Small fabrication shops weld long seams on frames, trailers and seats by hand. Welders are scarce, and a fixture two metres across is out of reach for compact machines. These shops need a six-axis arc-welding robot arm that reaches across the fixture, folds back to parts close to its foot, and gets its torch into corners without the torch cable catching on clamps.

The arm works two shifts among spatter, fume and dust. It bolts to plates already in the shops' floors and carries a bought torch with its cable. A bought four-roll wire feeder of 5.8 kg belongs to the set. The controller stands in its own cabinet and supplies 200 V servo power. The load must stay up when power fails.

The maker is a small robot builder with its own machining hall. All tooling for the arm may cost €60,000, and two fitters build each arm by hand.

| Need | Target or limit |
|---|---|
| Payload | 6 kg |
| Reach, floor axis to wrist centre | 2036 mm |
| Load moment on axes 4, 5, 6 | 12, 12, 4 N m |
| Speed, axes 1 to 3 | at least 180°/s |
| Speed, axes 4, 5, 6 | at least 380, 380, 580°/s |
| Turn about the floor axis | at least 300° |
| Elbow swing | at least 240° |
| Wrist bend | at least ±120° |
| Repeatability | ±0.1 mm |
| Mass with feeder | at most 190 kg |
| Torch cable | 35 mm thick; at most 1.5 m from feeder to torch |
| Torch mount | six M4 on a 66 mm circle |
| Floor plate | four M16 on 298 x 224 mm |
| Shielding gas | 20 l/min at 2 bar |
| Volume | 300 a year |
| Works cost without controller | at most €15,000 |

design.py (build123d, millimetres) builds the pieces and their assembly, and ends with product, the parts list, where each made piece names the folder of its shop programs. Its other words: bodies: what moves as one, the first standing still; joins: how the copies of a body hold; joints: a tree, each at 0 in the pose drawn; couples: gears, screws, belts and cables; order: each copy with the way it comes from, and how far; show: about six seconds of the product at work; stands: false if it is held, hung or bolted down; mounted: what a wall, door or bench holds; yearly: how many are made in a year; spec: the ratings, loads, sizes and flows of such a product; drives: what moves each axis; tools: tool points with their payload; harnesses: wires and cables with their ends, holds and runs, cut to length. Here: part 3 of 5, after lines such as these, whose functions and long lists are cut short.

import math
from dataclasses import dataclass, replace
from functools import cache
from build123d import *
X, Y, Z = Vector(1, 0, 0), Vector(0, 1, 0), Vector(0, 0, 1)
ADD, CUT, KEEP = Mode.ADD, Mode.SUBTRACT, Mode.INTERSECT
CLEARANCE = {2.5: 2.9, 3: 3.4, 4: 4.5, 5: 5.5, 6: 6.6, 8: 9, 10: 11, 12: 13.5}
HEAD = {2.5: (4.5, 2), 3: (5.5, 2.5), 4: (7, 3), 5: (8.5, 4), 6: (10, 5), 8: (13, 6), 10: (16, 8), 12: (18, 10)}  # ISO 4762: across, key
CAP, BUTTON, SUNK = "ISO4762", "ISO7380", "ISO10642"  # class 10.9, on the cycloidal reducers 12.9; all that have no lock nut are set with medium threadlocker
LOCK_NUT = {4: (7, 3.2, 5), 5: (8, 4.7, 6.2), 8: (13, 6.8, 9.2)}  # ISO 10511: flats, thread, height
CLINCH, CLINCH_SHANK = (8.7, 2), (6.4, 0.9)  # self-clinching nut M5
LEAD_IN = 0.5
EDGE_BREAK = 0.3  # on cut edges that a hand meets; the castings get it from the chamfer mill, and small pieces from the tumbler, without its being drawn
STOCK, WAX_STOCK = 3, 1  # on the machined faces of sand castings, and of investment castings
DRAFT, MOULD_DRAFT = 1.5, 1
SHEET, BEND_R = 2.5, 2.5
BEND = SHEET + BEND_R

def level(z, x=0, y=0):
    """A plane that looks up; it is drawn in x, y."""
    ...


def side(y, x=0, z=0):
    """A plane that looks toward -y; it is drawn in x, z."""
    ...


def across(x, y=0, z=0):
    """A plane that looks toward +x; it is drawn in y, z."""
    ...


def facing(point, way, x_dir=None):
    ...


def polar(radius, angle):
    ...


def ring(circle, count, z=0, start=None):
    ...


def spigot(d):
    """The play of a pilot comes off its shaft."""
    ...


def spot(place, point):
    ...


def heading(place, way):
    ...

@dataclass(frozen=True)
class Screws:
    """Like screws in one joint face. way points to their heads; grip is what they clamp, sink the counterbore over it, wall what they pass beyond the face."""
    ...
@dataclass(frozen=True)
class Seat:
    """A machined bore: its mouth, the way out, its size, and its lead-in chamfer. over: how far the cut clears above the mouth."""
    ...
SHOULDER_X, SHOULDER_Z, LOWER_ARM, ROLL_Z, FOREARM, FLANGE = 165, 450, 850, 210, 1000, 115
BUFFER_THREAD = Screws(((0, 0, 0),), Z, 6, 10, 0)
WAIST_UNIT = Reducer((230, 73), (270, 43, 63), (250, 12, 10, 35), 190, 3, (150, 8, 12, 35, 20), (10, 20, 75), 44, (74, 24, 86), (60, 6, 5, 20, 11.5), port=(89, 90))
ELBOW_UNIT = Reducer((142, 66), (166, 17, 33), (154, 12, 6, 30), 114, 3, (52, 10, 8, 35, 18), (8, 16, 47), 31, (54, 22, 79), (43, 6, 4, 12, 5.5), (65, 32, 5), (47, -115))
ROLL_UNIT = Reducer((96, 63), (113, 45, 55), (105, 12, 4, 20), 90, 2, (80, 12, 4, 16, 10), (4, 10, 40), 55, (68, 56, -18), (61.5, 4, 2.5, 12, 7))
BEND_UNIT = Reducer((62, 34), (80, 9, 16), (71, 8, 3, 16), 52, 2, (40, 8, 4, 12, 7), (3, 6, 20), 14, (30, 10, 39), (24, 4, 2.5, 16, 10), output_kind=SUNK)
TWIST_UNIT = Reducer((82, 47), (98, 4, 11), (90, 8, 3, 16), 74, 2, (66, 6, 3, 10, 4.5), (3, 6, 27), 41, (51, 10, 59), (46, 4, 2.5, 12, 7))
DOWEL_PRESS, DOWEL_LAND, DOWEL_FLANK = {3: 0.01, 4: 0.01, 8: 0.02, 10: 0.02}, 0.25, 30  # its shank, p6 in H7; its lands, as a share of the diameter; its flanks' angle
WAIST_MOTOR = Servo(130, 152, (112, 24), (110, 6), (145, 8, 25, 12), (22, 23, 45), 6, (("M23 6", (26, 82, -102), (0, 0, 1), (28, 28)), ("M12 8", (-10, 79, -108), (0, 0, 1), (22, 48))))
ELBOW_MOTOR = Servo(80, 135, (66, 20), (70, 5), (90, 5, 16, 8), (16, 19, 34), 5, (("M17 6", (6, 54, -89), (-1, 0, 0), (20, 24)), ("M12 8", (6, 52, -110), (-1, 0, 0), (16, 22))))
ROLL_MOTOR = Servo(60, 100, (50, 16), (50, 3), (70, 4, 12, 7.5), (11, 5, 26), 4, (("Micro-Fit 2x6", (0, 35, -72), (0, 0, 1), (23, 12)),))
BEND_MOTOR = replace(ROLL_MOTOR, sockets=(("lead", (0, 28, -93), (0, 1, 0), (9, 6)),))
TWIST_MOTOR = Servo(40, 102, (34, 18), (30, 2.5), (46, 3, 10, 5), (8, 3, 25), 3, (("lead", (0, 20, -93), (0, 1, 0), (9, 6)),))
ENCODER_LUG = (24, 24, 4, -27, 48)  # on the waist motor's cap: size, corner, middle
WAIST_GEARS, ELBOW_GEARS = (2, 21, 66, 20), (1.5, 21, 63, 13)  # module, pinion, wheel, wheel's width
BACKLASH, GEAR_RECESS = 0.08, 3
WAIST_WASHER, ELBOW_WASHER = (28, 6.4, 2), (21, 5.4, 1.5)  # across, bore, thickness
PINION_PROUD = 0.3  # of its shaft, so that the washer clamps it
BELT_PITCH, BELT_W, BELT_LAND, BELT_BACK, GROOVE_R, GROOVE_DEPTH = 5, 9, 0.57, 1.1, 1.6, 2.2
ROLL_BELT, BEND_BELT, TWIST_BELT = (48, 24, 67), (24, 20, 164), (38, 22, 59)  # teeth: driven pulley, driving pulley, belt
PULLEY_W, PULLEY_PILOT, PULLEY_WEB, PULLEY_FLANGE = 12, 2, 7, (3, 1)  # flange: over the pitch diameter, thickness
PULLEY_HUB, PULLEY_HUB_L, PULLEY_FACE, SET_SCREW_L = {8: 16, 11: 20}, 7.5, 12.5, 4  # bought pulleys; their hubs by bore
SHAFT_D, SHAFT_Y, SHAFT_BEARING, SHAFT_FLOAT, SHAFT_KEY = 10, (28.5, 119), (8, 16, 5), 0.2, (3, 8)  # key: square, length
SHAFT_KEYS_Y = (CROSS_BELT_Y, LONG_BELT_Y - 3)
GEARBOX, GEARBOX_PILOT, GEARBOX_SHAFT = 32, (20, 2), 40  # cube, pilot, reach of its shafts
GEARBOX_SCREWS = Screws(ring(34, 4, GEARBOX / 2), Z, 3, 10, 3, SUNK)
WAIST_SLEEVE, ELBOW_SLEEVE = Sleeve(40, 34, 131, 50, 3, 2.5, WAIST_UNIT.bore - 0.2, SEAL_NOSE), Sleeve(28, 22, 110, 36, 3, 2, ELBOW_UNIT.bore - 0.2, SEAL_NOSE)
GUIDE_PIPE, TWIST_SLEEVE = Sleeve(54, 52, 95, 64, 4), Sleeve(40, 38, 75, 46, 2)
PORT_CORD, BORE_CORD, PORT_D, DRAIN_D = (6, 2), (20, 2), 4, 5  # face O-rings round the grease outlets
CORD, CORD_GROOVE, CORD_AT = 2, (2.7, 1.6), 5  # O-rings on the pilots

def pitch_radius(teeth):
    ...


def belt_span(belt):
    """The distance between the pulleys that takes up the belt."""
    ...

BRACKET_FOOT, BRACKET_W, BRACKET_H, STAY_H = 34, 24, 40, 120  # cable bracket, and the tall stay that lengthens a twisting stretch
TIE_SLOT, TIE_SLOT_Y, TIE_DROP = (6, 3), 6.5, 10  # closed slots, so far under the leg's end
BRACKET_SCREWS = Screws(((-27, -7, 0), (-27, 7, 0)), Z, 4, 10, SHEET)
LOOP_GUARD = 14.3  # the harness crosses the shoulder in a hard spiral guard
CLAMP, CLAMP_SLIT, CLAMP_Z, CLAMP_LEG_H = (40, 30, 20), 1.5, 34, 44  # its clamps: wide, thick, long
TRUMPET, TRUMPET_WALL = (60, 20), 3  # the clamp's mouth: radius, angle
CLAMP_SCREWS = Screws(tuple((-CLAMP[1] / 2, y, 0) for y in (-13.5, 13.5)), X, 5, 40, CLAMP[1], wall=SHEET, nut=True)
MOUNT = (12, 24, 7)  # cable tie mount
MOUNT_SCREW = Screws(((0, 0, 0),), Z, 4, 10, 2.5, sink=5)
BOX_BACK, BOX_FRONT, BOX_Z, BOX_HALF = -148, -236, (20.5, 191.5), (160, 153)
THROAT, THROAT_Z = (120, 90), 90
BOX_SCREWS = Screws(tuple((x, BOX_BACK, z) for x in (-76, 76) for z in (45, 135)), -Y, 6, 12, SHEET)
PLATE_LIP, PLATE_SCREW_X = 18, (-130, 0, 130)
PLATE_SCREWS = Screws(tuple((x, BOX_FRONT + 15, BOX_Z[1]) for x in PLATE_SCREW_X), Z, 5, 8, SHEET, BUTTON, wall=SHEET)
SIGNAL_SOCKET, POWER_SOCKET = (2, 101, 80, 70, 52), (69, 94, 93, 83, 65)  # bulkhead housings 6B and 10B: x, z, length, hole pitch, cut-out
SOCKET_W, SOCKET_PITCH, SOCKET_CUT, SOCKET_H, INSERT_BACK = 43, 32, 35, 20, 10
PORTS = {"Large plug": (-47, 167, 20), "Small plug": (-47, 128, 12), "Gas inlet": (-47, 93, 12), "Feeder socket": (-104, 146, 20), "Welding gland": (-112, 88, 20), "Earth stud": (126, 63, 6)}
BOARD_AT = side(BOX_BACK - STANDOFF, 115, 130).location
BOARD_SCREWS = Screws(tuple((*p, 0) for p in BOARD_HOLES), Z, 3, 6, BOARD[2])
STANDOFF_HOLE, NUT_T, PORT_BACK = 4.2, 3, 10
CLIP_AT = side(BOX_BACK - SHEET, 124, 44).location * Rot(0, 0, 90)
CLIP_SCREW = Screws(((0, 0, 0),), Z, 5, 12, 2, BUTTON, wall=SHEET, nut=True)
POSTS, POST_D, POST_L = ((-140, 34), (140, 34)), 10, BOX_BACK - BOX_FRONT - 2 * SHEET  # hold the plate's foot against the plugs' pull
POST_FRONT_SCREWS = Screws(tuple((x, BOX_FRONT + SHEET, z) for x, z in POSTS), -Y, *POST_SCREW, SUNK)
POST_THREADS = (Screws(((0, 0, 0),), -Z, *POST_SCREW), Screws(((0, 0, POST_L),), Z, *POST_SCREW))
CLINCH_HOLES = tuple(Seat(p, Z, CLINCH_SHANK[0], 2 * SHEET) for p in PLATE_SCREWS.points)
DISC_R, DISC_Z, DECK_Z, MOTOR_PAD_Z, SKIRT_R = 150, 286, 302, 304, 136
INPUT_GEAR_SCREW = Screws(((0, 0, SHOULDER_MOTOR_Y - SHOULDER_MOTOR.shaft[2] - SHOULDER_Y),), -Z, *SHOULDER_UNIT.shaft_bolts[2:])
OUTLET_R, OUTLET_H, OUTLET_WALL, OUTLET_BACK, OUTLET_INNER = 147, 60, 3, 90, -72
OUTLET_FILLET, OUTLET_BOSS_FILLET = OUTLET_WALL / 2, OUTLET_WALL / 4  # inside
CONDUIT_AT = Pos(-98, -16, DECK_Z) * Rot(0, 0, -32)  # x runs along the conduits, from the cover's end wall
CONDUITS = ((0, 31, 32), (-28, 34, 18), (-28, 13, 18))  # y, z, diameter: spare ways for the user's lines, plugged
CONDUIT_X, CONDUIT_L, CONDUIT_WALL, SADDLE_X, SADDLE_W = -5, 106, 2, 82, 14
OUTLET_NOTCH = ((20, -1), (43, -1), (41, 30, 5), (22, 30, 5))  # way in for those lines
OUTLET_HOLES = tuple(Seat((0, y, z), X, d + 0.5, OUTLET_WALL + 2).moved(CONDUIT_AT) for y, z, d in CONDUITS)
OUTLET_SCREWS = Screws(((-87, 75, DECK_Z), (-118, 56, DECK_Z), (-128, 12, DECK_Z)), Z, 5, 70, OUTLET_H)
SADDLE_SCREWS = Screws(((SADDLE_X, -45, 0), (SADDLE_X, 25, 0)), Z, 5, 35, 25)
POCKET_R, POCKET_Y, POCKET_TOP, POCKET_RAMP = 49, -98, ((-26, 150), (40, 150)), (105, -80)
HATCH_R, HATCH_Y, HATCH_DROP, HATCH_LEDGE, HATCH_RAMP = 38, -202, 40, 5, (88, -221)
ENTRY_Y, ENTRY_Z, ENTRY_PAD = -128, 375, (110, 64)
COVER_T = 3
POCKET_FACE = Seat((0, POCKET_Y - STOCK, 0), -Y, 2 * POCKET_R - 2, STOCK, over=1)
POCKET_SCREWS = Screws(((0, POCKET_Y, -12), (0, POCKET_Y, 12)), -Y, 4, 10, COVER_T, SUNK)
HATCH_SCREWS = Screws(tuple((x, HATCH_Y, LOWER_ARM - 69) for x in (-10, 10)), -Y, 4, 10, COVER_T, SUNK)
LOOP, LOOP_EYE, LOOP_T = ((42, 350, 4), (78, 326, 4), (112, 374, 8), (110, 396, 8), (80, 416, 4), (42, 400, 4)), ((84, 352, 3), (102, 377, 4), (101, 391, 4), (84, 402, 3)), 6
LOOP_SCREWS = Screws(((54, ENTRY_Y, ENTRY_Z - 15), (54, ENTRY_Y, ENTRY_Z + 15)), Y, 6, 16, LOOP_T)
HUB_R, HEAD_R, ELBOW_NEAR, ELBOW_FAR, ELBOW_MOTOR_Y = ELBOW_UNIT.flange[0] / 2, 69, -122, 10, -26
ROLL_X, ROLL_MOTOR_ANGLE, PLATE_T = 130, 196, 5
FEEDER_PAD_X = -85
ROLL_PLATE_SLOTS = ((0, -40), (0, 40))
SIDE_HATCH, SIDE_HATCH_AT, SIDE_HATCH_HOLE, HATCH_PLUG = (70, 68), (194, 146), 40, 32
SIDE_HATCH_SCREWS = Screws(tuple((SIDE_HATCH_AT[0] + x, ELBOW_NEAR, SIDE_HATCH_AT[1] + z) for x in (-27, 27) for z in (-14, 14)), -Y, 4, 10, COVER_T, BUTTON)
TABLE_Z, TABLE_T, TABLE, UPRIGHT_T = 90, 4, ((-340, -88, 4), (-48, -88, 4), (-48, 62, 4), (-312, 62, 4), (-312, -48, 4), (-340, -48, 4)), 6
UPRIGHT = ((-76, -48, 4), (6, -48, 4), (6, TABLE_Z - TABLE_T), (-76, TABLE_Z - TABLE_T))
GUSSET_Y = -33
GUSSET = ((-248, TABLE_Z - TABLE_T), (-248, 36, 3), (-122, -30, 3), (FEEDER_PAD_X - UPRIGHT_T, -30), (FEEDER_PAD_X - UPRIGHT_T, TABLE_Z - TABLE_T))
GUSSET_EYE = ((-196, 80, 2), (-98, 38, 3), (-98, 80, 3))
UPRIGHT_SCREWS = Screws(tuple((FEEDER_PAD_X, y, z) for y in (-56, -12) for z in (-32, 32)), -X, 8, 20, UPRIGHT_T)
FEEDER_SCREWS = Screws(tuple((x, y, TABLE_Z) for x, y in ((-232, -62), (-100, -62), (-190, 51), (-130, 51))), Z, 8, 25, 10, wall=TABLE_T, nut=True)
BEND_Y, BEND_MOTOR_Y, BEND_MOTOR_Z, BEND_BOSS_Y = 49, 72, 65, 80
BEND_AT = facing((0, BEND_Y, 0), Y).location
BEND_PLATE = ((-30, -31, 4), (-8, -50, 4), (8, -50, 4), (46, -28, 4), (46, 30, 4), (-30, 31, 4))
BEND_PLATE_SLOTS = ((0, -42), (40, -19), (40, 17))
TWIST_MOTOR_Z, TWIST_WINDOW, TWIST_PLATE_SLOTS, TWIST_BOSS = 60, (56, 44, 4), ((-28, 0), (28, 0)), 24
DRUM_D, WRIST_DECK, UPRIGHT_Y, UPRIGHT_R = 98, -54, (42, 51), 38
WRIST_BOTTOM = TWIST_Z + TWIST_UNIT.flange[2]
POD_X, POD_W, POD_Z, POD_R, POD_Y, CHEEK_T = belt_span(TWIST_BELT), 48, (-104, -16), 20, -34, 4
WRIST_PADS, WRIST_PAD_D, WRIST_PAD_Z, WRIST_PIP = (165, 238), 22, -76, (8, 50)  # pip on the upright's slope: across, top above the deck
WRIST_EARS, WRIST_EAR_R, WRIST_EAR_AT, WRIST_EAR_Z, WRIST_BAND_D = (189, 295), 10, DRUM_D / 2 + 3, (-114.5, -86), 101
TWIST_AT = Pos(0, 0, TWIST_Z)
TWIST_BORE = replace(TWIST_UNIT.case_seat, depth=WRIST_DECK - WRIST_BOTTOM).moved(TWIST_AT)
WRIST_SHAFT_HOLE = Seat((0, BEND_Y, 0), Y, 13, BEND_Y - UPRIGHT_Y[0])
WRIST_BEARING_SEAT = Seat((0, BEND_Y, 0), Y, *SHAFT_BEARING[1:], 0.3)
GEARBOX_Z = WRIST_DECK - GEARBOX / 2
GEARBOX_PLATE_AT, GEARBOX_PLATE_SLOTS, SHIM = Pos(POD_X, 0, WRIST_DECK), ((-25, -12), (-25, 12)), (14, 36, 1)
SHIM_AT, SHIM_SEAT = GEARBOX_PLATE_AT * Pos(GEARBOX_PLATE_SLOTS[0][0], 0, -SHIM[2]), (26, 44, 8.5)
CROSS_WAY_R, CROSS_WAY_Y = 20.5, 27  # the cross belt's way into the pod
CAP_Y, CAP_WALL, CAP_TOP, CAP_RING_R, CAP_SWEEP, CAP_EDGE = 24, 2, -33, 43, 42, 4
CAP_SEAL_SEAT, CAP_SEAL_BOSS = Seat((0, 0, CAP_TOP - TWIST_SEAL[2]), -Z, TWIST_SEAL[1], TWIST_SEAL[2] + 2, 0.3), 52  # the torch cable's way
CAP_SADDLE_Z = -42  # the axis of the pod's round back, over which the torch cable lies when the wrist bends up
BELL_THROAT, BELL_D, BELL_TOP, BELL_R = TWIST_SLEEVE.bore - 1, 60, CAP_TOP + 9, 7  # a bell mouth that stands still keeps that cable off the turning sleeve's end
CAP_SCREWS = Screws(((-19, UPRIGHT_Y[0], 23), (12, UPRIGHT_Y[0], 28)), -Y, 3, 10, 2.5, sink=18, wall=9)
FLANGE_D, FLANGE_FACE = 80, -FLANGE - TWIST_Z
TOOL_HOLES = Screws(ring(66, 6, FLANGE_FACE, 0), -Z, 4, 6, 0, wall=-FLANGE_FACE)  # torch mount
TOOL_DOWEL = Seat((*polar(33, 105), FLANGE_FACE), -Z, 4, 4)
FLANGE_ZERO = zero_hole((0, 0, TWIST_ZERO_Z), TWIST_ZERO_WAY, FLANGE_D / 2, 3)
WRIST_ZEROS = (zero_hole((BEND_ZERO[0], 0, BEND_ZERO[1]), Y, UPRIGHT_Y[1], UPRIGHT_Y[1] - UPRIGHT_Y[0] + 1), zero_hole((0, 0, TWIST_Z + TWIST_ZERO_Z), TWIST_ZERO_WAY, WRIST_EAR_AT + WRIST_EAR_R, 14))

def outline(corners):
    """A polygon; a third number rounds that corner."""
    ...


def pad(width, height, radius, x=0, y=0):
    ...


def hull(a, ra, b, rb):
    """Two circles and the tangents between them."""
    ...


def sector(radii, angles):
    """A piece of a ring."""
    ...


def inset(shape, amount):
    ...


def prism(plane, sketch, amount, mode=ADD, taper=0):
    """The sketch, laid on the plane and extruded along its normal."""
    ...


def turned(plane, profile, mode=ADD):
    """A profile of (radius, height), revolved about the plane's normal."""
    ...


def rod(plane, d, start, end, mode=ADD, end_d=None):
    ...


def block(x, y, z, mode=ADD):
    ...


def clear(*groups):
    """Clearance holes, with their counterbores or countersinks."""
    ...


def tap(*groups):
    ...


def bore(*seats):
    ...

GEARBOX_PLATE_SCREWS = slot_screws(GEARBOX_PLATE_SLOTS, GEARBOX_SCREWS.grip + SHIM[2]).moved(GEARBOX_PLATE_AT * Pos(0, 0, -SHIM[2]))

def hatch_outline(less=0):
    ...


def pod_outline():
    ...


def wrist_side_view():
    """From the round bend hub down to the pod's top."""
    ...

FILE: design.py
@cache
def wrist_casting():
    stock, well = WAX_STOCK, (POD_X, GEARBOX_Z)
    with BuildPart() as pod:
        prism(side(UPRIGHT_Y[1] + stock), pod_outline(), UPRIGHT_Y[1] + stock - POD_Y)
        fillet(pod.faces().sort_by(Axis.Y)[0].edges(), 3)
        block((0, 150), (POD_Y + CHEEK_T, 60), (WRIST_DECK, 0), CUT)
    with BuildPart() as wrist:
        band = WRIST_BAND_D / 2
        turned(Plane.XY, ((0, WRIST_BOTTOM - stock), (band, WRIST_BOTTOM - stock), (band, WRIST_PAD_Z), (DRUM_D / 2, WRIST_PAD_Z + 1), (DRUM_D / 2, WRIST_DECK), (0, WRIST_DECK)))
        prism(level(WRIST_PAD_Z), outline(((-UPRIGHT_R, 44), (-UPRIGHT_R, 20), (22, -42), (POD_X - 20, POD_Y), (POD_X - 20, 44))), WRIST_DECK - WRIST_PAD_Z)
        block((30, POD_X), (-20, UPRIGHT_Y[0] + 4), (POD_Z[0] + POD_R, WRIST_PAD_Z))
        add(pod.part)
        prism(side(UPRIGHT_Y[1] + stock), wrist_side_view(), UPRIGHT_Y[1] + stock - UPRIGHT_Y[0])
        turned(level(WRIST_DECK, POD_X, sum(UPRIGHT_Y) / 2), ((0, 0), (WRIST_PIP[0] / 2, 0), (WRIST_PIP[0] / 2, WRIST_PIP[1], 1.5), (0, WRIST_PIP[1])))
        for angle in WRIST_PADS:
            rod(facing((0, 0, WRIST_PAD_Z), Vector(*polar(1, angle)), Z), WRIST_PAD_D, 40, DRUM_D / 2 + 3)
        for angle in WRIST_EARS:
            turned(level(0, *polar(WRIST_EAR_AT, angle)), ((0, WRIST_EAR_Z[0]), (WRIST_EAR_R, WRIST_EAR_Z[0], 1), (WRIST_EAR_R, WRIST_EAR_Z[1], 3), (0, WRIST_EAR_Z[1])))
        rod(Plane.XY, TWIST_UNIT.case[0] - 2 * stock, WRIST_BOTTOM - stock, WRIST_DECK, CUT)
        prism(level(WRIST_DECK, POD_X, 1), pad(GEARBOX + 6, 2 * CROSS_WAY_Y + 2, 2), -GEARBOX - 3, CUT)  # the gearbox's well
        for start in ((0, 0), (POD_X, WRIST_DECK + 1)):
            prism(side(UPRIGHT_Y[0]), hull(start, CROSS_WAY_R, well, CROSS_WAY_R), UPRIGHT_Y[0] - CROSS_WAY_Y, CUT)
    return wrist.part


def make_wrist_housing():
    with BuildPart() as housing:
        add(wrist_casting())
        split(bisect_by=side(UPRIGHT_Y[1]))
        rod(Plane.XY, WRIST_BAND_D + 1, WRIST_EAR_Z[0], WRIST_BOTTOM, CUT)
        prism(Plane(SHIM_AT), pad(*SHIM_SEAT), SHIM[2], CUT)
        bore(TWIST_BORE, WRIST_SHAFT_HOLE, WRIST_BEARING_SEAT, *WRIST_ZEROS, *[s.moved(BEND_AT) for s in (BEND_UNIT.output_seat, BEND_UNIT.dowel_seat)])
        clear(BEND_UNIT.output_screws.moved(BEND_AT))
        tap(TWIST_UNIT.case_screws.moved(TWIST_AT), GEARBOX_PLATE_SCREWS, CAP_SCREWS)
    return housing.part


def wrist_cap_body(wall=0):
    """It sweeps from the bend hub into the pod's round back, and lies low over the belt."""
    near, start, left, right = POD_Y + CHEEK_T + 0.3, POD_X - POD_W / 2 + 2, wall - UPRIGHT_R + 0.1, POD_X + POD_W / 2 - wall - 0.1
    saddle, back = Plane(Pos(POD_X, CAP_Y + wall, WRIST_DECK) * Rot(-MOULD_DRAFT, 0, 0) * side(0, 0, CAP_SADDLE_Z - WRIST_DECK).location), POD_W / 2 - wall
    under_bell = CAP_SEAL_SEAT.mouth[2] + CAP_SEAL_SEAT.depth - WAX_STOCK
    bell = ((BELL_D / 2 + 1.5, CAP_TOP), (BELL_D / 2, BELL_TOP, 4), (BELL_THROAT / 2 + 0.2, BELL_TOP, BELL_R), (BELL_THROAT / 2, under_bell), (0, under_bell))
    with BuildPart() as body:
        prism(level(WRIST_DECK), outline(((left, 55), (left, near + wall), (right, near + wall), (right, 55))), 100, taper=MOULD_DRAFT)
        prism(side(60), inset(wrist_side_view(), wall) if wall else wrist_side_view(), 120, KEEP)
        turned(saddle, ((back, 0, CAP_SWEEP + wall), (150, 0), (150, 70), (back, 70)), CUT)
        fillet([e for e in body.edges(Select.NEW) if e.center().Z > CAP_TOP and e.center().Y > CAP_Y - CAP_SWEEP], CAP_EDGE - wall)
        prism(level(WRIST_DECK), outline(((POD_X, 36), (POD_X, near + wall), (right, near + wall), (right, 36))), CAP_SADDLE_Z - WRIST_DECK, taper=MOULD_DRAFT)
        turned(Plane.XY, ((0, WRIST_DECK), (CAP_RING_R - wall + 0.3, WRIST_DECK), (CAP_RING_R - wall, CAP_TOP - wall, 3 - wall), *([(0, CAP_TOP - wall)] if wall else bell)))
        beside_cheek = ((start, near - 1.5), (POD_X + 2, near - 1.5)) if wall else ((start - 2.5, near - 4), (start - 2.5, near + 1), (POD_X + 2, near + 1))
        prism(level(WRIST_DECK), outline(((6, wall - CAP_RING_R + 0.5), *beside_cheek, (POD_X + 2, 36), (6, 36))), CAP_TOP - wall - WRIST_DECK, taper=MOULD_DRAFT)
        split(bisect_by=side(UPRIGHT_Y[0]))
    return body.part


def wrist_cap_casting():
    back = UPRIGHT_Y[0]
    with BuildPart() as lugs:  # hang from the crown
        for x, _, z in CAP_SCREWS.points:
            thick = lambda rise: CAP_SCREWS.grip + (rise - 4) * math.tan(math.radians(MOULD_DRAFT))
            loft([level(z + rise, x) * pad(width, 2 * thick(rise), 0, y=back) for rise, width in ((-3.5, 8.5), (16, 12))])
        add(wrist_cap_body(CAP_WALL / 2), mode=KEEP)
    with BuildPart() as casting:
        add(wrist_cap_body())
        add(wrist_cap_body(CAP_WALL), mode=CUT)
        add(lugs.part)
        rod(Plane.XY, CAP_SEAL_BOSS, CAP_SEAL_SEAT.mouth[2], CAP_TOP - 1)
        rod(Plane.XY, CAP_SEAL_SEAT.d - 2 * WAX_STOCK, WRIST_DECK, CAP_TOP + 1, CUT)
    return casting.part


def make_wrist_cap():
    with BuildPart() as cap:
        add(wrist_cap_casting())
        bore(CAP_SEAL_SEAT)
        clear(CAP_SCREWS)
    return cap.part


# ---------------------------------------------------------------- sheet metal

BOX_PANEL = ((BEND - BOX_HALF[0], BOX_Z[0] + BEND), (BOX_HALF[0] - BEND, BOX_Z[0] + BEND), (BOX_HALF[1] - BEND, BOX_Z[1] - BEND), (BEND - BOX_HALF[1], BOX_Z[1] - BEND))
BOX_LEG = BOX_BACK - BOX_FRONT - SHEET - BEND
BOX_RELIEF = 5  # the long bends stop short of the corners
BOX_FLANGES = ((BOX_PANEL[1], BOX_PANEL[2], BOX_LEG, 0), (BOX_PANEL[3], BOX_PANEL[0], BOX_LEG, 0),  # from, to, leg, ears
               *((*[(x - math.copysign(BOX_RELIEF, x), z) for x, z in BOX_PANEL[k:k + 2]], BOX_LEG - BEND_R, BOX_RELIEF + BEND - 0.3) for k in (0, 2)))
LIP_PLAY = 0.7
PLATE_PANEL = ((-BOX_HALF[0], BOX_Z[0] + BEND_R - LIP_PLAY), (BOX_HALF[0], BOX_Z[0] + BEND_R - LIP_PLAY), (BOX_HALF[1], BOX_Z[1] - BEND_R), (-BOX_HALF[1], BOX_Z[1] - BEND_R))
PLATE_FLANGES = tuple((PLATE_PANEL[k], PLATE_PANEL[k + 1], PLATE_LIP, 0) for k in (0, 2))
BRACKET_PANEL = ((-BRACKET_FOOT, -BRACKET_W / 2, 3), (0, -BRACKET_W / 2), (0, BRACKET_W / 2), (-BRACKET_FOOT, BRACKET_W / 2, 3))
CLAMP_PANEL = (BRACKET_PANEL[0], (-16, -CLAMP[0] / 2, 3), (0, -CLAMP[0] / 2), (0, CLAMP[0] / 2), (-16, CLAMP[0] / 2, 3), BRACKET_PANEL[3])
CLAMP_FLANGES = ((*CLAMP_PANEL[2:4], CLAMP_LEG_H - BEND, 0),)


def fold(plane, flanges, way=1, broken=False):
    """Square flanges on the edges of a panel that lies on the plane; way -1 puts panel and flanges under it; broken chamfers their cut edges."""
    for a, b, leg, ears in flanges:
        a, b = (plane.from_local_coords(p) for p in (a, b))
        edge, up = (b - a).normalized(), plane.z_dir * way
        out = edge.cross(plane.z_dir)
        section = Plane((a + b) / 2 + up * BEND, out, out.cross(up))
        with BuildSketch() as knee:
            Circle(BEND)
            Circle(BEND_R, mode=CUT)
            Rectangle(BEND, BEND, align=(Align.MIN, Align.MAX), mode=KEEP)
        extrude(section * knee.sketch, (b - a).length / 2, both=True)
        with BuildPart() as flange:
            extrude(section * pad(SHEET, leg, 0, BEND - SHEET / 2, leg / 2), (b - a).length / 2 + ears, both=True)
            if broken:
                chamfer([e for f in flange.faces().sort_by(SortBy.AREA)[-2:] for e in f.edges().sort_by(Axis(a, up))[1:]], EDGE_BREAK)
        add(flange.part)


def pierce(points, d):
    with Locations(*points):
        Circle(d / 2, mode=CUT)


def xz(screws):
    return [(Vector(p).X, Vector(p).Z) for p in screws.points]


def socket_screws(socket):
    x, z, _, pitch, _ = socket
    return Screws(tuple((x + u * SOCKET_PITCH / 2, BOX_FRONT, z + v * pitch / 2) for u in (-1, 1) for v in (-1, 1)), -Y, 4, 12, 4, sink=SOCKET_H, wall=SHEET, nut=True)


def box_panel():
    with BuildSketch() as panel:
        add(outline(BOX_PANEL))
        add(pad(*THROAT, 15, y=THROAT_Z), mode=CUT)
        pierce(xz(BOX_SCREWS), CLEARANCE[6])
        pierce(xz(BOARD_SCREWS.moved(BOARD_AT)), STANDOFF_HOLE)
        pierce(xz(CLIP_SCREW.moved(CLIP_AT)), CLEARANCE[5])
        pierce(POSTS, CLEARANCE[4])
    return panel.sketch


def make_connector_box():
    with BuildPart() as box:
        prism(side(BOX_BACK), box_panel(), SHEET)
        fold(side(BOX_BACK), BOX_FLANGES, broken=True)
        bore(*CLINCH_HOLES)
    return box.part


def plate_panel():
    with BuildSketch() as panel:
        add(outline(PLATE_PANEL))
        for x, z, _, _, cut in (SIGNAL_SOCKET, POWER_SOCKET):
            add(pad(SOCKET_CUT, cut, 2, x, z), mode=CUT)
        pierce(xz(socket_screws(SIGNAL_SOCKET)) + xz(socket_screws(POWER_SOCKET)), CLEARANCE[4])
        for x, z, d in PORTS.values():
            pierce([(x, z)], d + 0.4)
    return panel.sketch


def make_connector_plate():
    with BuildPart() as plate:
        prism(side(BOX_FRONT), plate_panel(), -SHEET)
        flanks = plate.faces().sort_by(Axis.X)
        chamfer((flanks[0].edges() + flanks[-1].edges()).filter_by(Axis.Y, reverse=True), EDGE_BREAK)
        fold(side(BOX_FRONT), PLATE_FLANGES, -1, broken=True)
        clear(PLATE_SCREWS, POST_FRONT_SCREWS)
    return plate.part


def make_plate_post():
    with BuildPart() as post:
        rod(Plane.XY, POST_D, 0, POST_L)
        tap(*POST_THREADS)
    return post.part


def bracket_panel(corners=BRACKET_PANEL):
    with BuildSketch() as panel:
        add(outline(corners))
        pierce(BRACKET_SCREWS.points, CLEARANCE[4])
    return panel.sketch


def bracket_flanges(height):
    return ((BRACKET_PANEL[1], BRACKET_PANEL[2], height - BEND, 0),)


def tie_slots(at):
    with BuildSketch() as slots:
        with Locations((at, -TIE_SLOT_Y), (at, TIE_SLOT_Y)):
            SlotOverall(*TIE_SLOT)
    return slots.sketch


def bracket(height):
    with BuildPart() as angle:
        prism(Plane.XY, bracket_panel(), SHEET)
        fold(Plane.XY, bracket_flanges(height))
        prism(facing((0, 0, 0), X, Z), tie_slots(height - TIE_DROP), BEND, CUT)
    return angle.part


def make_cable_bracket():
    return bracket(BRACKET_H)


def make_cable_stay():
    return bracket(STAY_H)


def clamp_holes(at):
    with BuildSketch() as holes:
        with Locations([(at, y) for _, y, _ in CLAMP_SCREWS.points]):
            Circle(CLEARANCE[CLAMP_SCREWS.d] / 2)
    return holes.sketch


def make_clamp_bracket():
    with BuildPart() as angle:
        prism(Plane.XY, bracket_panel(CLAMP_PANEL), SHEET)
        fold(Plane.XY, CLAMP_FLANGES)
        prism(facing((0, 0, 0), X, Z), clamp_holes(CLAMP_Z), BEND, CUT)
    return angle.part


def make_loop_clamp():
    """Its screws draw the slit shut on the spiral guard; the trumpet keeps that from kinking where it leaves."""
    (width, thick, length), (radius, angle), r = CLAMP, TRUMPET, LOOP_GUARD / 2
    with BuildPart() as clamp:
        prism(level(-length / 2), pad(thick, width, 3), length)
        revolve(side(0, r + radius, length / 2) * sector((radius - TRUMPET_WALL, radius), (180 - angle, 180)), Axis.Z)
        bore(Seat((0, 0, -length / 2), -Z, 2 * r, length, 1))
        block((-CLAMP_SLIT / 2, CLAMP_SLIT / 2), (0, width), (-length, length + radius), CUT)
        clear(CLAMP_SCREWS)
    return clamp.part


def make_pocket_cover():
    with BuildPart() as cover:
        rod(side(POCKET_Y), POCKET_FACE.d - 1, 0, COVER_T)
        clear(POCKET_SCREWS)
    return cover.part


def make_arm_hatch():
    with BuildPart() as cover:
        prism(side(HATCH_Y, 0, LOWER_ARM), hatch_outline(0.5), COVER_T)
        clear(HATCH_SCREWS)
    return cover.part


def make_guide_loop():
    with BuildPart() as loop:
        prism(side(ENTRY_Y), outline(LOOP), -LOOP_T)
        prism(side(ENTRY_Y), outline(LOOP_EYE), -LOOP_T, CUT)
        clear(LOOP_SCREWS)
    return loop.part


def make_side_hatch():
    with BuildPart() as hatch:
        prism(side(ELBOW_NEAR, *SIDE_HATCH_AT), pad(*SIDE_HATCH, 3), COVER_T)
        rod(side(ELBOW_NEAR, *SIDE_HATCH_AT), HATCH_PLUG, 0, COVER_T, CUT)
        clear(SIDE_HATCH_SCREWS)
    return hatch.part


def make_feeder_table():
    with BuildPart() as table:
        prism(level(TABLE_Z), outline(TABLE), -TABLE_T)
        bore(*[Seat(p, Z, CLEARANCE[8], TABLE_T) for p in FEEDER_SCREWS.points])
    return table.part


def make_feeder_upright():
    with BuildPart() as upright:
        prism(across(FEEDER_PAD_X), outline(UPRIGHT), -UPRIGHT_T)
        clear(UPRIGHT_SCREWS)
    return upright.part


def make_feeder_gusset():
    with BuildPart() as gusset:
        prism(side(GUSSET_Y), outline(GUSSET), TABLE_T)
        prism(side(GUSSET_Y), outline(GUSSET_EYE), TABLE_T, CUT)
    return gusset.part


def slotted_plate(shape, slots, slide, pilot):
    """A drive hangs under it; it slides in its slots to tighten the belt."""
    with BuildSketch() as sketch:
        add(outline(shape))
        with Locations(*slots):
            SlotOverall(8, CLEARANCE[4], rotation=slide, mode=CUT)
        Circle(pilot / 2 + 0.15, mode=CUT)
    return sketch.sketch


def motor_plate(motor, shape, slots, slide):
    with BuildPart() as plate:
        prism(Plane.XY, slotted_plate(shape, slots, slide, motor.pilot[0]), PLATE_T)
        tap(replace(motor.screws, wall=PLATE_T))
    return plate.part


def make_roll_motor_plate():
    half = ((31, -31, 4), (31, 31, 4), (8, 47, 4))
    return motor_plate(ROLL_MOTOR, half + tuple((-x, y, r) for x, y, r in half[::-1]) + ((-8, -47, 4), (8, -47, 4)), ROLL_PLATE_SLOTS, ROLL_MOTOR_ANGLE)


def make_bend_motor_plate():
    return motor_plate(BEND_MOTOR, BEND_PLATE, BEND_PLATE_SLOTS, 90)


def make_twist_motor_plate():
    half = ((21, -21, 3), (33, -7, 3), (33, 7, 3), (21, 21, 3))
    return motor_plate(TWIST_MOTOR, half + tuple((-x, y, r) for x, y, r in half[::-1]), TWIST_PLATE_SLOTS, 90)


def make_gearbox_plate():
    with BuildPart() as plate:
        prism(Plane.XY, slotted_plate(((-33, -18, 3), (18, -18, 3), (18, 18, 3), (-33, 18, 3)), GEARBOX_PLATE_SLOTS, 0, GEARBOX_PILOT[0]), GEARBOX_SCREWS.grip)
        clear(GEARBOX_SCREWS.moved(Pos(0, 0, -GEARBOX / 2)))
    return plate.part


def make_gearbox_shim():
    """Its slots are open, so that it slides in under the loosened plate."""
    width, length, thick = SHIM
    with BuildPart() as shim:
        with BuildSketch():
            RectangleRounded(width, length, 1)
            with Locations([(width / 2, y) for _, y in GEARBOX_PLATE_SLOTS]):
                SlotCenterToCenter(width, CLEARANCE[GEARBOX_PLATE_SCREWS.d], mode=CUT)
        extrude(amount=thick)
    return shim.part


# ---------------------------------------------------------------- service outlet on the turret

def outlet_body(wall=0):
    tip, across_conduits = spot(CONDUIT_AT, (0, -47)), heading(CONDUIT_AT, Y)
    corner = tip + across_conduits * ((OUTLET_INNER - tip.X) / across_conduits.X)
    plan = outline(((tip.X, tip.Y), (corner.X, corner.Y, 7), (OUTLET_INNER, OUTLET_BACK, 7), (-170, OUTLET_BACK), (-170, tip.Y)))
    with BuildPart() as body:
        prism(level(DECK_Z), inset(plan, wall) if wall else plan, OUTLET_H, taper=MOULD_DRAFT)
        turned(level(DECK_Z), ((0, 0), (OUTLET_R - wall, 0), (OUTLET_R - 2 - wall, OUTLET_H - wall, 9 - wall), (0, OUTLET_H - wall)), KEEP)
    return body.part


def outlet_moulding():
    with BuildPart() as room:
        add(outlet_body(OUTLET_WALL + OUTLET_FILLET))
        offset(amount=OUTLET_FILLET, kind=Kind.ARC)
    with BuildPart() as moulding:
        add(outlet_body())
        add(room.part, mode=CUT)
        prism(Plane(CONDUIT_AT * across(1).location), outline(OUTLET_NOTCH), -OUTLET_WALL - 3, CUT)
        for point in OUTLET_SCREWS.points:
            rod(facing(point, Z), 10.5, 0, OUTLET_H - 1, end_d=11.8)
            fillet(moulding.edges(Select.NEW), OUTLET_BOSS_FILLET)
            rod(facing(point, Z), 6.8, 0, OUTLET_H, CUT, end_d=CLEARANCE[OUTLET_SCREWS.d])
    return moulding.part


def make_outlet_cover():
    with BuildPart() as cover:
        add(outlet_moulding())
        bore(*OUTLET_HOLES)
    return cover.part


def make_conduit_saddle():
    (_, left, _), (_, right, _) = SADDLE_SCREWS.points
    with BuildPart() as saddle:
        prism(level(0, SADDLE_X), hull((0, left), SADDLE_W / 2, (0, right), SADDLE_W / 2), SADDLE_SCREWS.grip)
        for y, z, d in CONDUITS:
            rod(across(SADDLE_X, y, z), d + 5, 1 - SADDLE_W / 2, SADDLE_W / 2 - 1)
        for y, z, d in CONDUITS:
            rod(across(SADDLE_X, y, z), d + 0.2, -SADDLE_W, SADDLE_W, CUT)
        clear(replace(SADDLE_SCREWS, sink=20))
    return saddle.part


def tube(d, wall, length):
    with BuildPart() as part:
        rod(Plane.XY, d, 0, length)
        rod(Plane.XY, d - 2 * wall, 0, length, CUT)
    return part.part


def make_lead_conduit():
    return tube(CONDUITS[0][2], CONDUIT_WALL, CONDUIT_L)


def make_hose_conduit():
    return tube(CONDUITS[1][2], CONDUIT_WALL, CONDUIT_L)


# ---------------------------------------------------------------- gears, pulleys, sleeves and the tool flange

def gear_outline(module, teeth):
    """Involute teeth of 20 degrees; one points along x."""
    pitch = module * teeth / 2
    base, tip, root = pitch * math.cos(math.radians(20)), pitch + module, pitch - 1.25 * module
    unrolled = lambda r: math.degrees(math.tan(math.acos(base / r)) - math.acos(base / r))
    half = lambda r: 90 / teeth - math.degrees(BACKLASH / 2 / pitch) + unrolled(pitch) - unrolled(max(r, base))
    start = root + 0.3 * module
    flank = [(root, half(start) + math.degrees(0.2 * module / root))] + [(r, half(r)) for r in (start + (tip - start) * k / 4 for k in range(5))]
    with BuildSketch() as sketch:
        edges = []
        for middle in (360 * k / teeth for k in range(teeth)):
            rising, falling = ([Vector(polar(r, middle + way * a)) for r, a in flank] for way in (-1, 1))
            edges += [Edge.make_spline(rising), Edge.make_line(rising[-1], falling[-1]), Edge.make_spline(falling[::-1]), Edge.make_line(falling[0], polar(root, middle + 360 / teeth - flank[0][1]))]
        add(Face(Wire(edges)))
    return sketch.sketch


def keyway(motor, start, end):
    """Bore and DIN 6885 keyway for a motor's shaft."""
    rod(Plane.XY, motor.shaft[0], start, end, CUT)
    block((0, keyway_depth(motor)), (-motor.key / 2, motor.key / 2), (start, end), CUT)


def keyway_depth(motor):
    return motor.shaft[0] / 2 + motor.key / 2 - 0.2


def pinion(gears, motor):
    width = motor.shaft[2] - motor.shaft[1] + PINION_PROUD
    with BuildPart() as gear:
        prism(Plane.XY, gear_outline(*gears[:2]), width)
        keyway(motor, 0, width)
    return gear.part


def gear_screws(gears, unit):
    """The centre gear's screws, in its own coordinates."""
    screws = unit.input_screws.moved(Pos(0, 0, GEAR_RECESS - unit.shaft[2]))
    return replace(screws, sink=gears[3] - GEAR_RECESS - screws.grip)


def centre_gear(gears, unit):
    with BuildPart() as gear:
        prism(Plane.XY, gear_outline(gears[0], gears[2]), gears[3])
        bore(Seat((0, 0, 0), -Z, unit.shaft[0], GEAR_RECESS, LEAD_IN), Seat((0, 0, 0), -Z, unit.bore, gears[3]))
        clear(gear_screws(gears, unit))
    return gear.part


def make_waist_pinion():
    return pinion(WAIST_GEARS, WAIST_MOTOR)


def make_elbow_pinion():
    return pinion(ELBOW_GEARS, ELBOW_MOTOR)


def make_waist_gear():
    return centre_gear(WAIST_GEARS, WAIST_UNIT)


def make_elbow_gear():
    return centre_gear(ELBOW_GEARS, ELBOW_UNIT)


def pulley_outline(teeth):
    """HTD 5M grooves."""
    rim = pitch_radius(teeth) - BELT_LAND
    with BuildSketch() as sketch:
        Circle(rim)
        with PolarLocations(rim - GROOVE_DEPTH + GROOVE_R + 2, teeth):
            SlotCenterToCenter(4, 2 * GROOVE_R, mode=CUT)
    return sketch.sketch


def pulley_screws(unit):
    return Screws(ring(*unit.shaft_bolts[:2], PULLEY_PILOT), Z, *unit.shaft_bolts[2:])


def driven_pulley(belt, unit):
    with BuildPart() as pulley:
        prism(Plane.XY, pulley_outline(belt[0]), PULLEY_W)
        bore(Seat((0, 0, 0), -Z, unit.shaft[0], PULLEY_PILOT), Seat((0, 0, 0), -Z, unit.bore, PULLEY_W), Seat((0, 0, PULLEY_W), Z, unit.shaft[0], PULLEY_W - PULLEY_PILOT - PULLEY_WEB))
        clear(pulley_screws(unit))
    return pulley.part


def make_roll_pulley():
    return driven_pulley(ROLL_BELT, ROLL_UNIT)


BEND_PULLEY_W, BEND_PULLEY_RIM = PULLEY_W - PULLEY_FLANGE[1], round(2 * pitch_radius(BEND_BELT[0])) + PULLEY_FLANGE[0]
BEND_PULLEY_SEAT = Seat((0, 0, BEND_PULLEY_W), Z, *SHAFT_BEARING[1:], 0.3)
SHAFT_BEARINGS_Y = (BEND_Y - SHAFT_BEARING[2], BEND_Y + BEND_UNIT.shaft[2] - PULLEY_PILOT + BEND_PULLEY_W - SHAFT_BEARING[2])


def make_bend_pulley():
    """Its inner flange is turned on; it carries the twist shaft's outer bearing."""
    with BuildPart() as pulley:
        prism(Plane.XY, pulley_outline(BEND_BELT[0]), BEND_PULLEY_W)
        rod(Plane.XY, BEND_PULLEY_RIM, 0, PULLEY_FLANGE[1])
        bore(Seat((0, 0, 0), -Z, BEND_UNIT.shaft[0], PULLEY_PILOT), Seat((0, 0, 0), -Z, WRIST_SHAFT_HOLE.d, BEND_PULLEY_W), BEND_PULLEY_SEAT)
        clear(pulley_screws(BEND_UNIT))
    return pulley.part


def make_pulley_flange():
    """The bend pulley's outer flange; it also keeps the bearing in."""
    with BuildPart() as disc:
        with BuildSketch():
            Circle(BEND_PULLEY_RIM / 2)
            Circle(WRIST_SHAFT_HOLE.d / 2 + 0.5, mode=CUT)
            with Locations(*ring(*BEND_UNIT.shaft_bolts[:2])):
                Circle(CLEARANCE[BEND_UNIT.shaft_bolts[2]] / 2, mode=CUT)
        extrude(amount=PULLEY_FLANGE[1])
    return disc.part


def twist_shaft_profile():
    (start, end), seat, body = SHAFT_Y, SHAFT_BEARING[0] / 2, SHAFT_D / 2
    shoulder = SHAFT_BEARINGS_Y[1] - SHAFT_FLOAT
    return (seat - 0.3, start), (seat, start + 0.3), (seat, BEND_Y), (body, BEND_Y), (body, shoulder), (seat, shoulder), (seat, end - 0.3), (seat - 0.3, end)


KEYSEAT_FLOOR = keyway_depth(TWIST_MOTOR) - 0.1 - SHAFT_KEY[0]


def key_outline():
    with BuildSketch() as sketch:
        SlotOverall(*SHAFT_KEY[::-1], rotation=90)
    return sketch.sketch


def make_twist_shaft():
    with BuildPart() as shaft:
        turned(Plane.XY, ((0, SHAFT_Y[0]), *twist_shaft_profile(), (0, SHAFT_Y[1])))
        for at in SHAFT_KEYS_Y:
            prism(across(KEYSEAT_FLOOR, 0, at), key_outline(), SHAFT_KEY[0], CUT)
    return shaft.part


def make_twist_pulley():
    return driven_pulley(TWIST_BELT, TWIST_UNIT)


def sleeve_profile(s):
    """Outside and inside, each from the collar's end; both mouths are flared for the cable."""
    r, hole, collar, flare = s.d / 2, s.bore / 2, s.collar / 2 - 0.05, 0.4
    rib = ((r, s.groove), (s.rib / 2, s.groove), (s.rib / 2, s.groove + 1.5), (s.rib / 2 - LEAD_IN, s.groove + 2), (r, s.groove + 2)) if s.cord else ()
    return (((collar, -s.thick), (collar, 0), (r, 0), *rib, (r, s.length - s.nose[1]), (r - s.nose[0], s.length)),
            ((hole + 1, -s.thick), (hole, 1 - s.thick), (hole, s.length - flare), (hole + flare, s.length)))


def sleeve(size):
    outside, inside = sleeve_profile(size)
    with BuildPart() as part:
        turned(Plane.XY, outside + inside[::-1])
    return part.part


def make_waist_sleeve():
    return sleeve(WAIST_SLEEVE)


def make_elbow_sleeve():
    return sleeve(ELBOW_SLEEVE)


def make_guide_pipe():
    return sleeve(GUIDE_PIPE)


def make_twist_sleeve():
    return sleeve(TWIST_SLEEVE)


FLANGE_SCREWS = replace(TWIST_UNIT.output_screws, sink=-FLANGE_FACE - TWIST_UNIT.output_bolts[4])


def make_tool_flange():
    face, top, rim, hole = FLANGE_FACE, TWIST_UNIT.pilot, FLANGE_D / 2, TWIST_SLEEVE.bore / 2
    with BuildPart() as flange:
        turned(Plane.XY, ((hole + 1, face), (rim - 1, face), (rim, face + 1), (rim, top), (hole, top), (hole, face + 1)))
        clear(FLANGE_SCREWS)
        tap(TOOL_HOLES)
        bore(TWIST_UNIT.output_seat, TWIST_SLEEVE.seat, TWIST_UNIT.dowel_seat, TOOL_DOWEL, FLANGE_ZERO)
    return flange.part


# ---------------------------------------------------------------- bought units

def cord_groove(d, z):
    width, depth = CORD_GROOVE
    turned(Plane.XY, ((d / 2 - depth, z - width / 2), (d / 2 + 1, z - width / 2), (d / 2 + 1, z + width / 2), (d / 2 - depth, z + width / 2)), CUT)


def carrier_top(unit):
    return round(0.78 * unit.case[1])

def reducer_case(unit, sealed=False):
    (d, top), (flange, low, high) = unit.case, unit.flange
    r, start = spigot(d) / 2, unit.pilot + 1
    with BuildPart() as case:
        turned(Plane.XY, ((unit.output / 2 + 0.3, start), (r, start), (r, low), (flange / 2, low), (flange / 2, high), (r, high), (r, top - 1), (r - 1, top),
                          *([(unit.shaft[0] / 2 + 0.3, top)] if unit.shaft[2] > 0 else [(unit.bore / 2, top), (unit.bore / 2, unit.shaft[1] + 0.3), (unit.shaft[0] / 2 + 0.3, unit.shaft[1] + 0.3)]),
                          (unit.shaft[0] / 2 + 0.3, carrier_top(unit) + 0.3), (unit.output / 2 + 0.3, carrier_top(unit) + 0.3)))
        clear(unit.case_screws)
        if sealed:
            cord_groove(d, high + CORD_AT)
    return case.part


def reducer_output(unit):
    r, top = spigot(unit.output) / 2, carrier_top(unit)
    with BuildPart() as output:
        turned(Plane.XY, ((unit.bore / 2, 0), (r - 0.5, 0), (r, 0.5), (r, top), (unit.bore / 2, top)))
        rod(Plane.XY, unit.shaft[0] + 0.6, min(unit.shaft[1:]) - 0.3, top, CUT)
        tap(unit.output_screws)
        rod(level(0, unit.dowel[2]), unit.dowel[0], 0, unit.dowel[1] / 2, CUT)
        if unit.port:
            rod(level(0, *polar(*unit.port)), PORT_D, 0, top, CUT)
    return output.part


def reducer_input(unit, motor=None):
    with BuildPart() as shaft:
        rod(Plane.XY, spigot(unit.shaft[0]), *sorted(unit.shaft[1:]))
        if motor:
            keyway(motor, INPUT_GEAR_SCREW.points[0][2], unit.shaft[2])
            clear(INPUT_GEAR_SCREW)
        else:
            rod(Plane.XY, unit.bore, *sorted(unit.shaft[1:]), CUT)
            tap(unit.input_screws)
    return shaft.part


def servo_levels(motor):
    """Where the stator ends, and where the brake ends."""
    back = motor.cap[1] - motor.length
    return round(0.72 * back), back


def servo_section(motor):
    """Square, with its corners fluted for the flange screws."""
    flute = motor.square - motor.bolts[0] * math.sqrt(0.5) + HEAD[motor.bolts[1]][0] + 3
    with BuildSketch() as sketch:
        Rectangle(motor.square, motor.square)
        with GridLocations(motor.square, motor.square, 2, 2):
            RectangleRounded(flute, flute, 0.2 * flute, mode=CUT)
    return sketch.sketch


def servo_stator(motor, sealed=False):
    end = servo_levels(motor)[0]
    with BuildPart() as frame:
        prism(Plane.XY, pad(motor.square, motor.square, 0), -motor.bolts[3])
        rod(Plane.XY, motor.bolts[0] + 2.4 * motor.bolts[1], -motor.bolts[3], 0, KEEP)
        prism(level(-motor.bolts[3]), servo_section(motor), end + motor.bolts[3])
        rod(Plane.XY, spigot(motor.pilot[0]), 0, motor.pilot[1])
        rod(Plane.XY, motor.shaft[0] + 4.2, end, motor.pilot[1], CUT)
        rod(Plane.XY, motor.square / 2 + 1, end, -0.14 * motor.length, CUT)
        clear(motor.screws)
        if sealed:
            cord_groove(motor.pilot[0], motor.pilot[1] / 2)
    return frame.part


def servo_rotor(motor):
    (d, shoulder, tip), (end, back) = motor.shaft, servo_levels(motor)
    with BuildPart() as rotor:
        rod(Plane.XY, d + 4, back - motor.cap[1] / 2, shoulder)
        rod(Plane.XY, d - 0.01, shoulder, tip)
        rod(Plane.XY, motor.square / 2, end + 0.3, -0.14 * motor.length - 0.3)
        block((0, keyway_depth(motor) - 0.3), (-motor.key / 2, motor.key / 2), (shoulder + 2, tip - 1))
        if d > 12:
            tap(end_screw(motor))
    return rotor.part


def servo_brake(motor):
    """The brake's housing carries the sockets."""
    end, back = servo_levels(motor)
    with BuildPart() as brake:
        prism(level(end), servo_section(motor), back - end)
        for plug, mouth, out, (size, depth) in motor.sockets:
            plane = facing(mouth, Vector(out))
            if plug.startswith("M") and plug[1].isdigit():
                rod(plane, size, -depth, 0)
                foot = Vector(mouth) - Vector(out) * 14
                block((foot.X - 5, foot.X + 5), (motor.square / 2 - 1, foot.Y), (min(foot.Z + 5, end), min(foot.Z - 5, end - 10)))
            elif plug != "lead":
                block((mouth[0] - size / 2, mouth[0] + size / 2), (motor.square / 2, mouth[1] + 5), (mouth[2] - depth, mouth[2]))
        rod(Plane.XY, motor.shaft[0] + 4.2, back, end, CUT)
    return brake.part


def servo_encoder(motor):
    back = servo_levels(motor)[1]
    with BuildPart() as cap:
        turned(Plane.XY, ((0, back), (motor.cap[0] / 2, back), (motor.cap[0] / 2, -motor.length, 1.5), (0, -motor.length)))
        if motor is WAIST_MOTOR:
            prism(level(back), pad(*ENCODER_LUG), 1 - motor.cap[1])
        for plug, mouth, out, (size, depth) in motor.sockets:
            if plug == "lead":
                rod(facing(mouth, Vector(out)), size, -depth, 0)
        rod(Plane.XY, motor.shaft[0] + 4.2, back - motor.cap[1] / 2 - 1, back, CUT)
    return cap.part


def end_screw(motor):
    _, hole, thick = WAIST_WASHER if motor.shaft[0] > 20 else ELBOW_WASHER
    return Screws(((0, 0, motor.shaft[2]),), Z, int(hole), 12, PINION_PROUD, washer=thick)


def pulley_set_screw(teeth, motor, hub):
    rim = PULLEY_HUB[motor.shaft[0]] / 2 if hub else pitch_radius(teeth)
    return Screws(((0, rim, -(PULLEY_FACE + PULLEY_HUB_L) / 2 if hub else 0),), Y, 4, SET_SCREW_L, 0, wall=rim - motor.shaft[0] / 2)


@cache
def stock_pulley(teeth, motor, hub):
    """Flanged, with keyway and set screw; the belt's middle lies on z = 0, the hub under it."""
    half, (over, thick) = PULLEY_FACE / 2, PULLEY_FLANGE
    with BuildPart() as pulley:
        prism(level(-half), pulley_outline(teeth), PULLEY_FACE)
        if hub:
            rod(Plane.XY, PULLEY_HUB[motor.shaft[0]], -half - PULLEY_HUB_L, -half)
        for z in (-half, half - thick):
            rod(Plane.XY, 2 * pitch_radius(teeth) + over, z, z + thick)
        keyway(motor, -half - PULLEY_HUB_L, half)
        tap(pulley_set_screw(teeth, motor, hub))
    return pulley.part


def parallel_key():
    with BuildPart() as key:
        prism(Plane.XY, key_outline(), SHAFT_KEY[0])
    return key.part


def gearbox_case():
    """Its shafts cross at the origin; the output points up, the input along y."""
    half = GEARBOX / 2
    with BuildPart() as case:
        Box(GEARBOX, GEARBOX, GEARBOX)
        Box(21, 21, 21, mode=CUT)
        for way in (Z, Y):
            rod(facing((0, 0, 0), way), spigot(GEARBOX_PILOT[0]), half, half + GEARBOX_PILOT[1])
            rod(facing((0, 0, 0), way), SHAFT_D + 0.2, 0, half + GEARBOX_PILOT[1], CUT)
        tap(GEARBOX_SCREWS)
    return case.part


def gearbox_shaft():
    """The mitre gear's teeth are left off."""
    r, shoulder = (TWIST_MOTOR.shaft[0] - 0.01) / 2, GEARBOX / 2 + GEARBOX_PILOT[1] + 1
    with BuildPart() as shaft:
        turned(Plane.XY, ((0, 6), (5.6, 6), (9.8, 10.2), (SHAFT_D / 2, 10.2), (SHAFT_D / 2, shoulder), (r, shoulder), (r, GEARBOX_SHAFT), (0, GEARBOX_SHAFT)))
        block((0, keyway_depth(TWIST_MOTOR) - 0.3), (-TWIST_MOTOR.key / 2, TWIST_MOTOR.key / 2), (shoulder + 3, GEARBOX_SHAFT - 1))
    return shaft.part


def timing_belt(belt):
    """Round the driven pulley at the origin and the motor's on x; its teeth are left off."""
    loop = lambda out: hull((0, 0), pitch_radius(belt[0]) + out, (belt_span(belt), 0), pitch_radius(belt[1]) + out)
    with BuildPart() as band:
        prism(level(-BELT_W / 2), loop(BELT_BACK), BELT_W)
        prism(level(-BELT_W / 2), loop(-BELT_LAND), BELT_W, CUT)
    return band.part


@cache
def screw(kind, d, length):
    across_head, key = HEAD[d]
    shank = ((0, -length), (0.4 * d, -length), (d / 2, 0.1 * d - length))
    head = {CAP: ((d / 2, 0), (across_head / 2, 0), (across_head / 2, 0.9 * d), (across_head / 2 - 0.1 * d, d), (0, d)),
            BUTTON: ((d / 2, 0), (0.95 * d, 0), (0.95 * d, 0.1 * d), (0.75 * d, 0.37 * d), (0.45 * d, 0.55 * d), (0, 0.55 * d)),
            SUNK: ((d / 2, -0.62 * d), (1.12 * d, 0), (0, 0))}[kind]
    with BuildPart() as part:
        turned(Plane.XY, shank + head)
        with BuildSketch(level(head[-1][1])):
            RegularPolygon(key / 2 if kind == CAP else 0.31 * d, 6, major_radius=False)
        extrude(amount=-0.45 * d, mode=CUT)
    return part.part


def round_part(*profile):
    with BuildPart() as part:
        turned(Plane.XY, profile)
    return part.part


def dowel(d, length):
    """A diamond pin: its head slides into the reducer and bears on two lands only. Along x, the joint's radius, it floats 0.08 each way and leaves the centring to the pilot."""
    shank, head, half, land_x = (d + DOWEL_PRESS[d]) / 2, spigot(d) / 2, length / 2, DOWEL_LAND * d / 2
    land_y = math.sqrt(head ** 2 - land_x ** 2)
    ridge = land_x + land_y * math.tan(math.radians(DOWEL_FLANK))
    with BuildPart() as pin:
        turned(Plane.XY, ((0, 0), (shank - 0.3, 0), (shank, 0.6), (shank, half), (head, half), (head, length - d / 4), (head - LEAD_IN, length), (0, length)))
        for turn in (0, 180):
            prism(level(half).rotated((0, 0, turn)), outline(((ridge, 0), (land_x, -land_y), (d, -land_y), (d, land_y), (land_x, land_y))), half, CUT)
    return pin.part


@cache
def washer(d, hole, thick):
    return round_part((hole / 2, 0), (d / 2, 0), (d / 2, thick), (hole / 2, thick))


def bearing_ring(size, inner):
    hole, d, width = size
    race = round(hole + 0.32 * (d - hole), 1)
    return washer(race, hole, width) if inner else washer(d, race + 0.2, width)


def lock_nut(d):
    flats, thread, height = LOCK_NUT[d]
    with BuildPart() as nut:
        with BuildSketch():
            RegularPolygon(flats / 2, 6, major_radius=False)
        extrude(amount=thread)
        turned(Plane.XY, ((0, 0), (flats / 2, 0), (0.58 * flats, 0.1 * d), (0.58 * flats, thread - 0.1 * d), (flats / 2, thread), (0, thread)), KEEP)
        rod(Plane.XY, 0.94 * flats, thread, height, end_d=0.8 * flats)
        rod(Plane.XY, d, 0, height, CUT)
    return nut.part


def clinch_nut():
    (d, height), (shank, depth), r = CLINCH, CLINCH_SHANK, PLATE_SCREWS.d / 2
    return round_part((r, -depth), (shank / 2, -depth), (shank / 2, 0), (d / 2, 0), (d / 2, height), (r, height))


def lip_seal(shaft, d, width):
    """DIN 3760 A: the air side lies on z = 0, the sprung lip faces the grease."""
    r, room = shaft / 2, (d - shaft) / 2
    case = [(0.93, 0), (1, 0.1), (1, 0.9), (0.93, 1), (0.76, 1), (0.72, 0.95), (0.72, 0.28)]
    lip = [(0.3, 0.28), (0.25, 0.42), (0.3, 0.56), (0.3, 0.76), (0.36, 0.8), (0.36, 0.88), (0.3, 0.95), (0.23, 0.95), (0, 0.72), (0.205, 0.28), (0.22, 0)]
    with BuildPart() as seal:
        with BuildSketch(Plane.XZ):
            with BuildLine():
                Polyline(*[(r + a * room, b * width) for a, b in case], *[(r + a * width, b * width) for a, b in lip], close=True)
            make_face()
            with Locations((r + 0.34 * width, 0.66 * width)):
                Circle(0.07 * width)
        revolve(axis=Axis.Z)
    return seal.part


def cord_size(pilot):
    """The stock O-ring next under a pilot's groove."""
    return math.floor(pilot - 2 * CORD_GROOVE[1]), CORD


def o_ring(hole, cord):
    with BuildPart() as part:
        Torus((hole + cord) / 2, cord / 2)
    return part.part


def buffer(d, height):
    r, stud = BUFFER_THREAD.d / 2, BUFFER_THREAD.length
    return round_part((0, -stud), (r, -stud), (r, 0), (d / 2, 0), (d / 2, height, 2), (0, height))


def set_screw(d, length):
    return round_part((0, -length), (0.38 * d, -length), (d / 2, 0.12 * d - length), (d / 2, 0), (d / 4, 0), (d / 4, -0.38 * d), (0, -0.38 * d))


def grease_nipple():
    with BuildPart() as nipple:
        turned(Plane.XY, ((0, -5.5), (2.4, -5.5), (3, -4.9), (3, 3), (2.45, 4.4), (2.45, 5.8), (3.25, 6.8), (3.25, 7.9), (1.6, 10.5), (1, 10.5), (1, 10), (0, 10)))
        with BuildSketch():
            RegularPolygon(3.5, 6, major_radius=False, rotation=30)
        extrude(amount=3)
        with Locations((0, 0, 9.6)):
            Sphere(0.9)
        rod(Plane.XY, 2.5, -5.5, 3, CUT)
    return nipple.part


def tie_mount():
    """A saddle with a bridge for the tie; the cable lies along y."""
    with BuildPart() as mount:
        prism(Plane.XY, pad(MOUNT[0], MOUNT[1], 2), MOUNT[2])
        block((-MOUNT[0], MOUNT[0]), (5, 10), (0, MOUNT[2] - 2.5), CUT)
        clear(MOUNT_SCREW)
    return mount.part


def heavy_socket(socket):
    x, z, length, _, cut = socket
    plane = side(BOX_FRONT, x, z)
    with BuildPart() as housing:
        prism(plane, pad(SOCKET_W, length, 3), SOCKET_H)
        prism(plane, pad(SOCKET_CUT - 1, cut - 1, 3), SOCKET_H, CUT)
        clear(socket_screws(socket))
    return housing.part
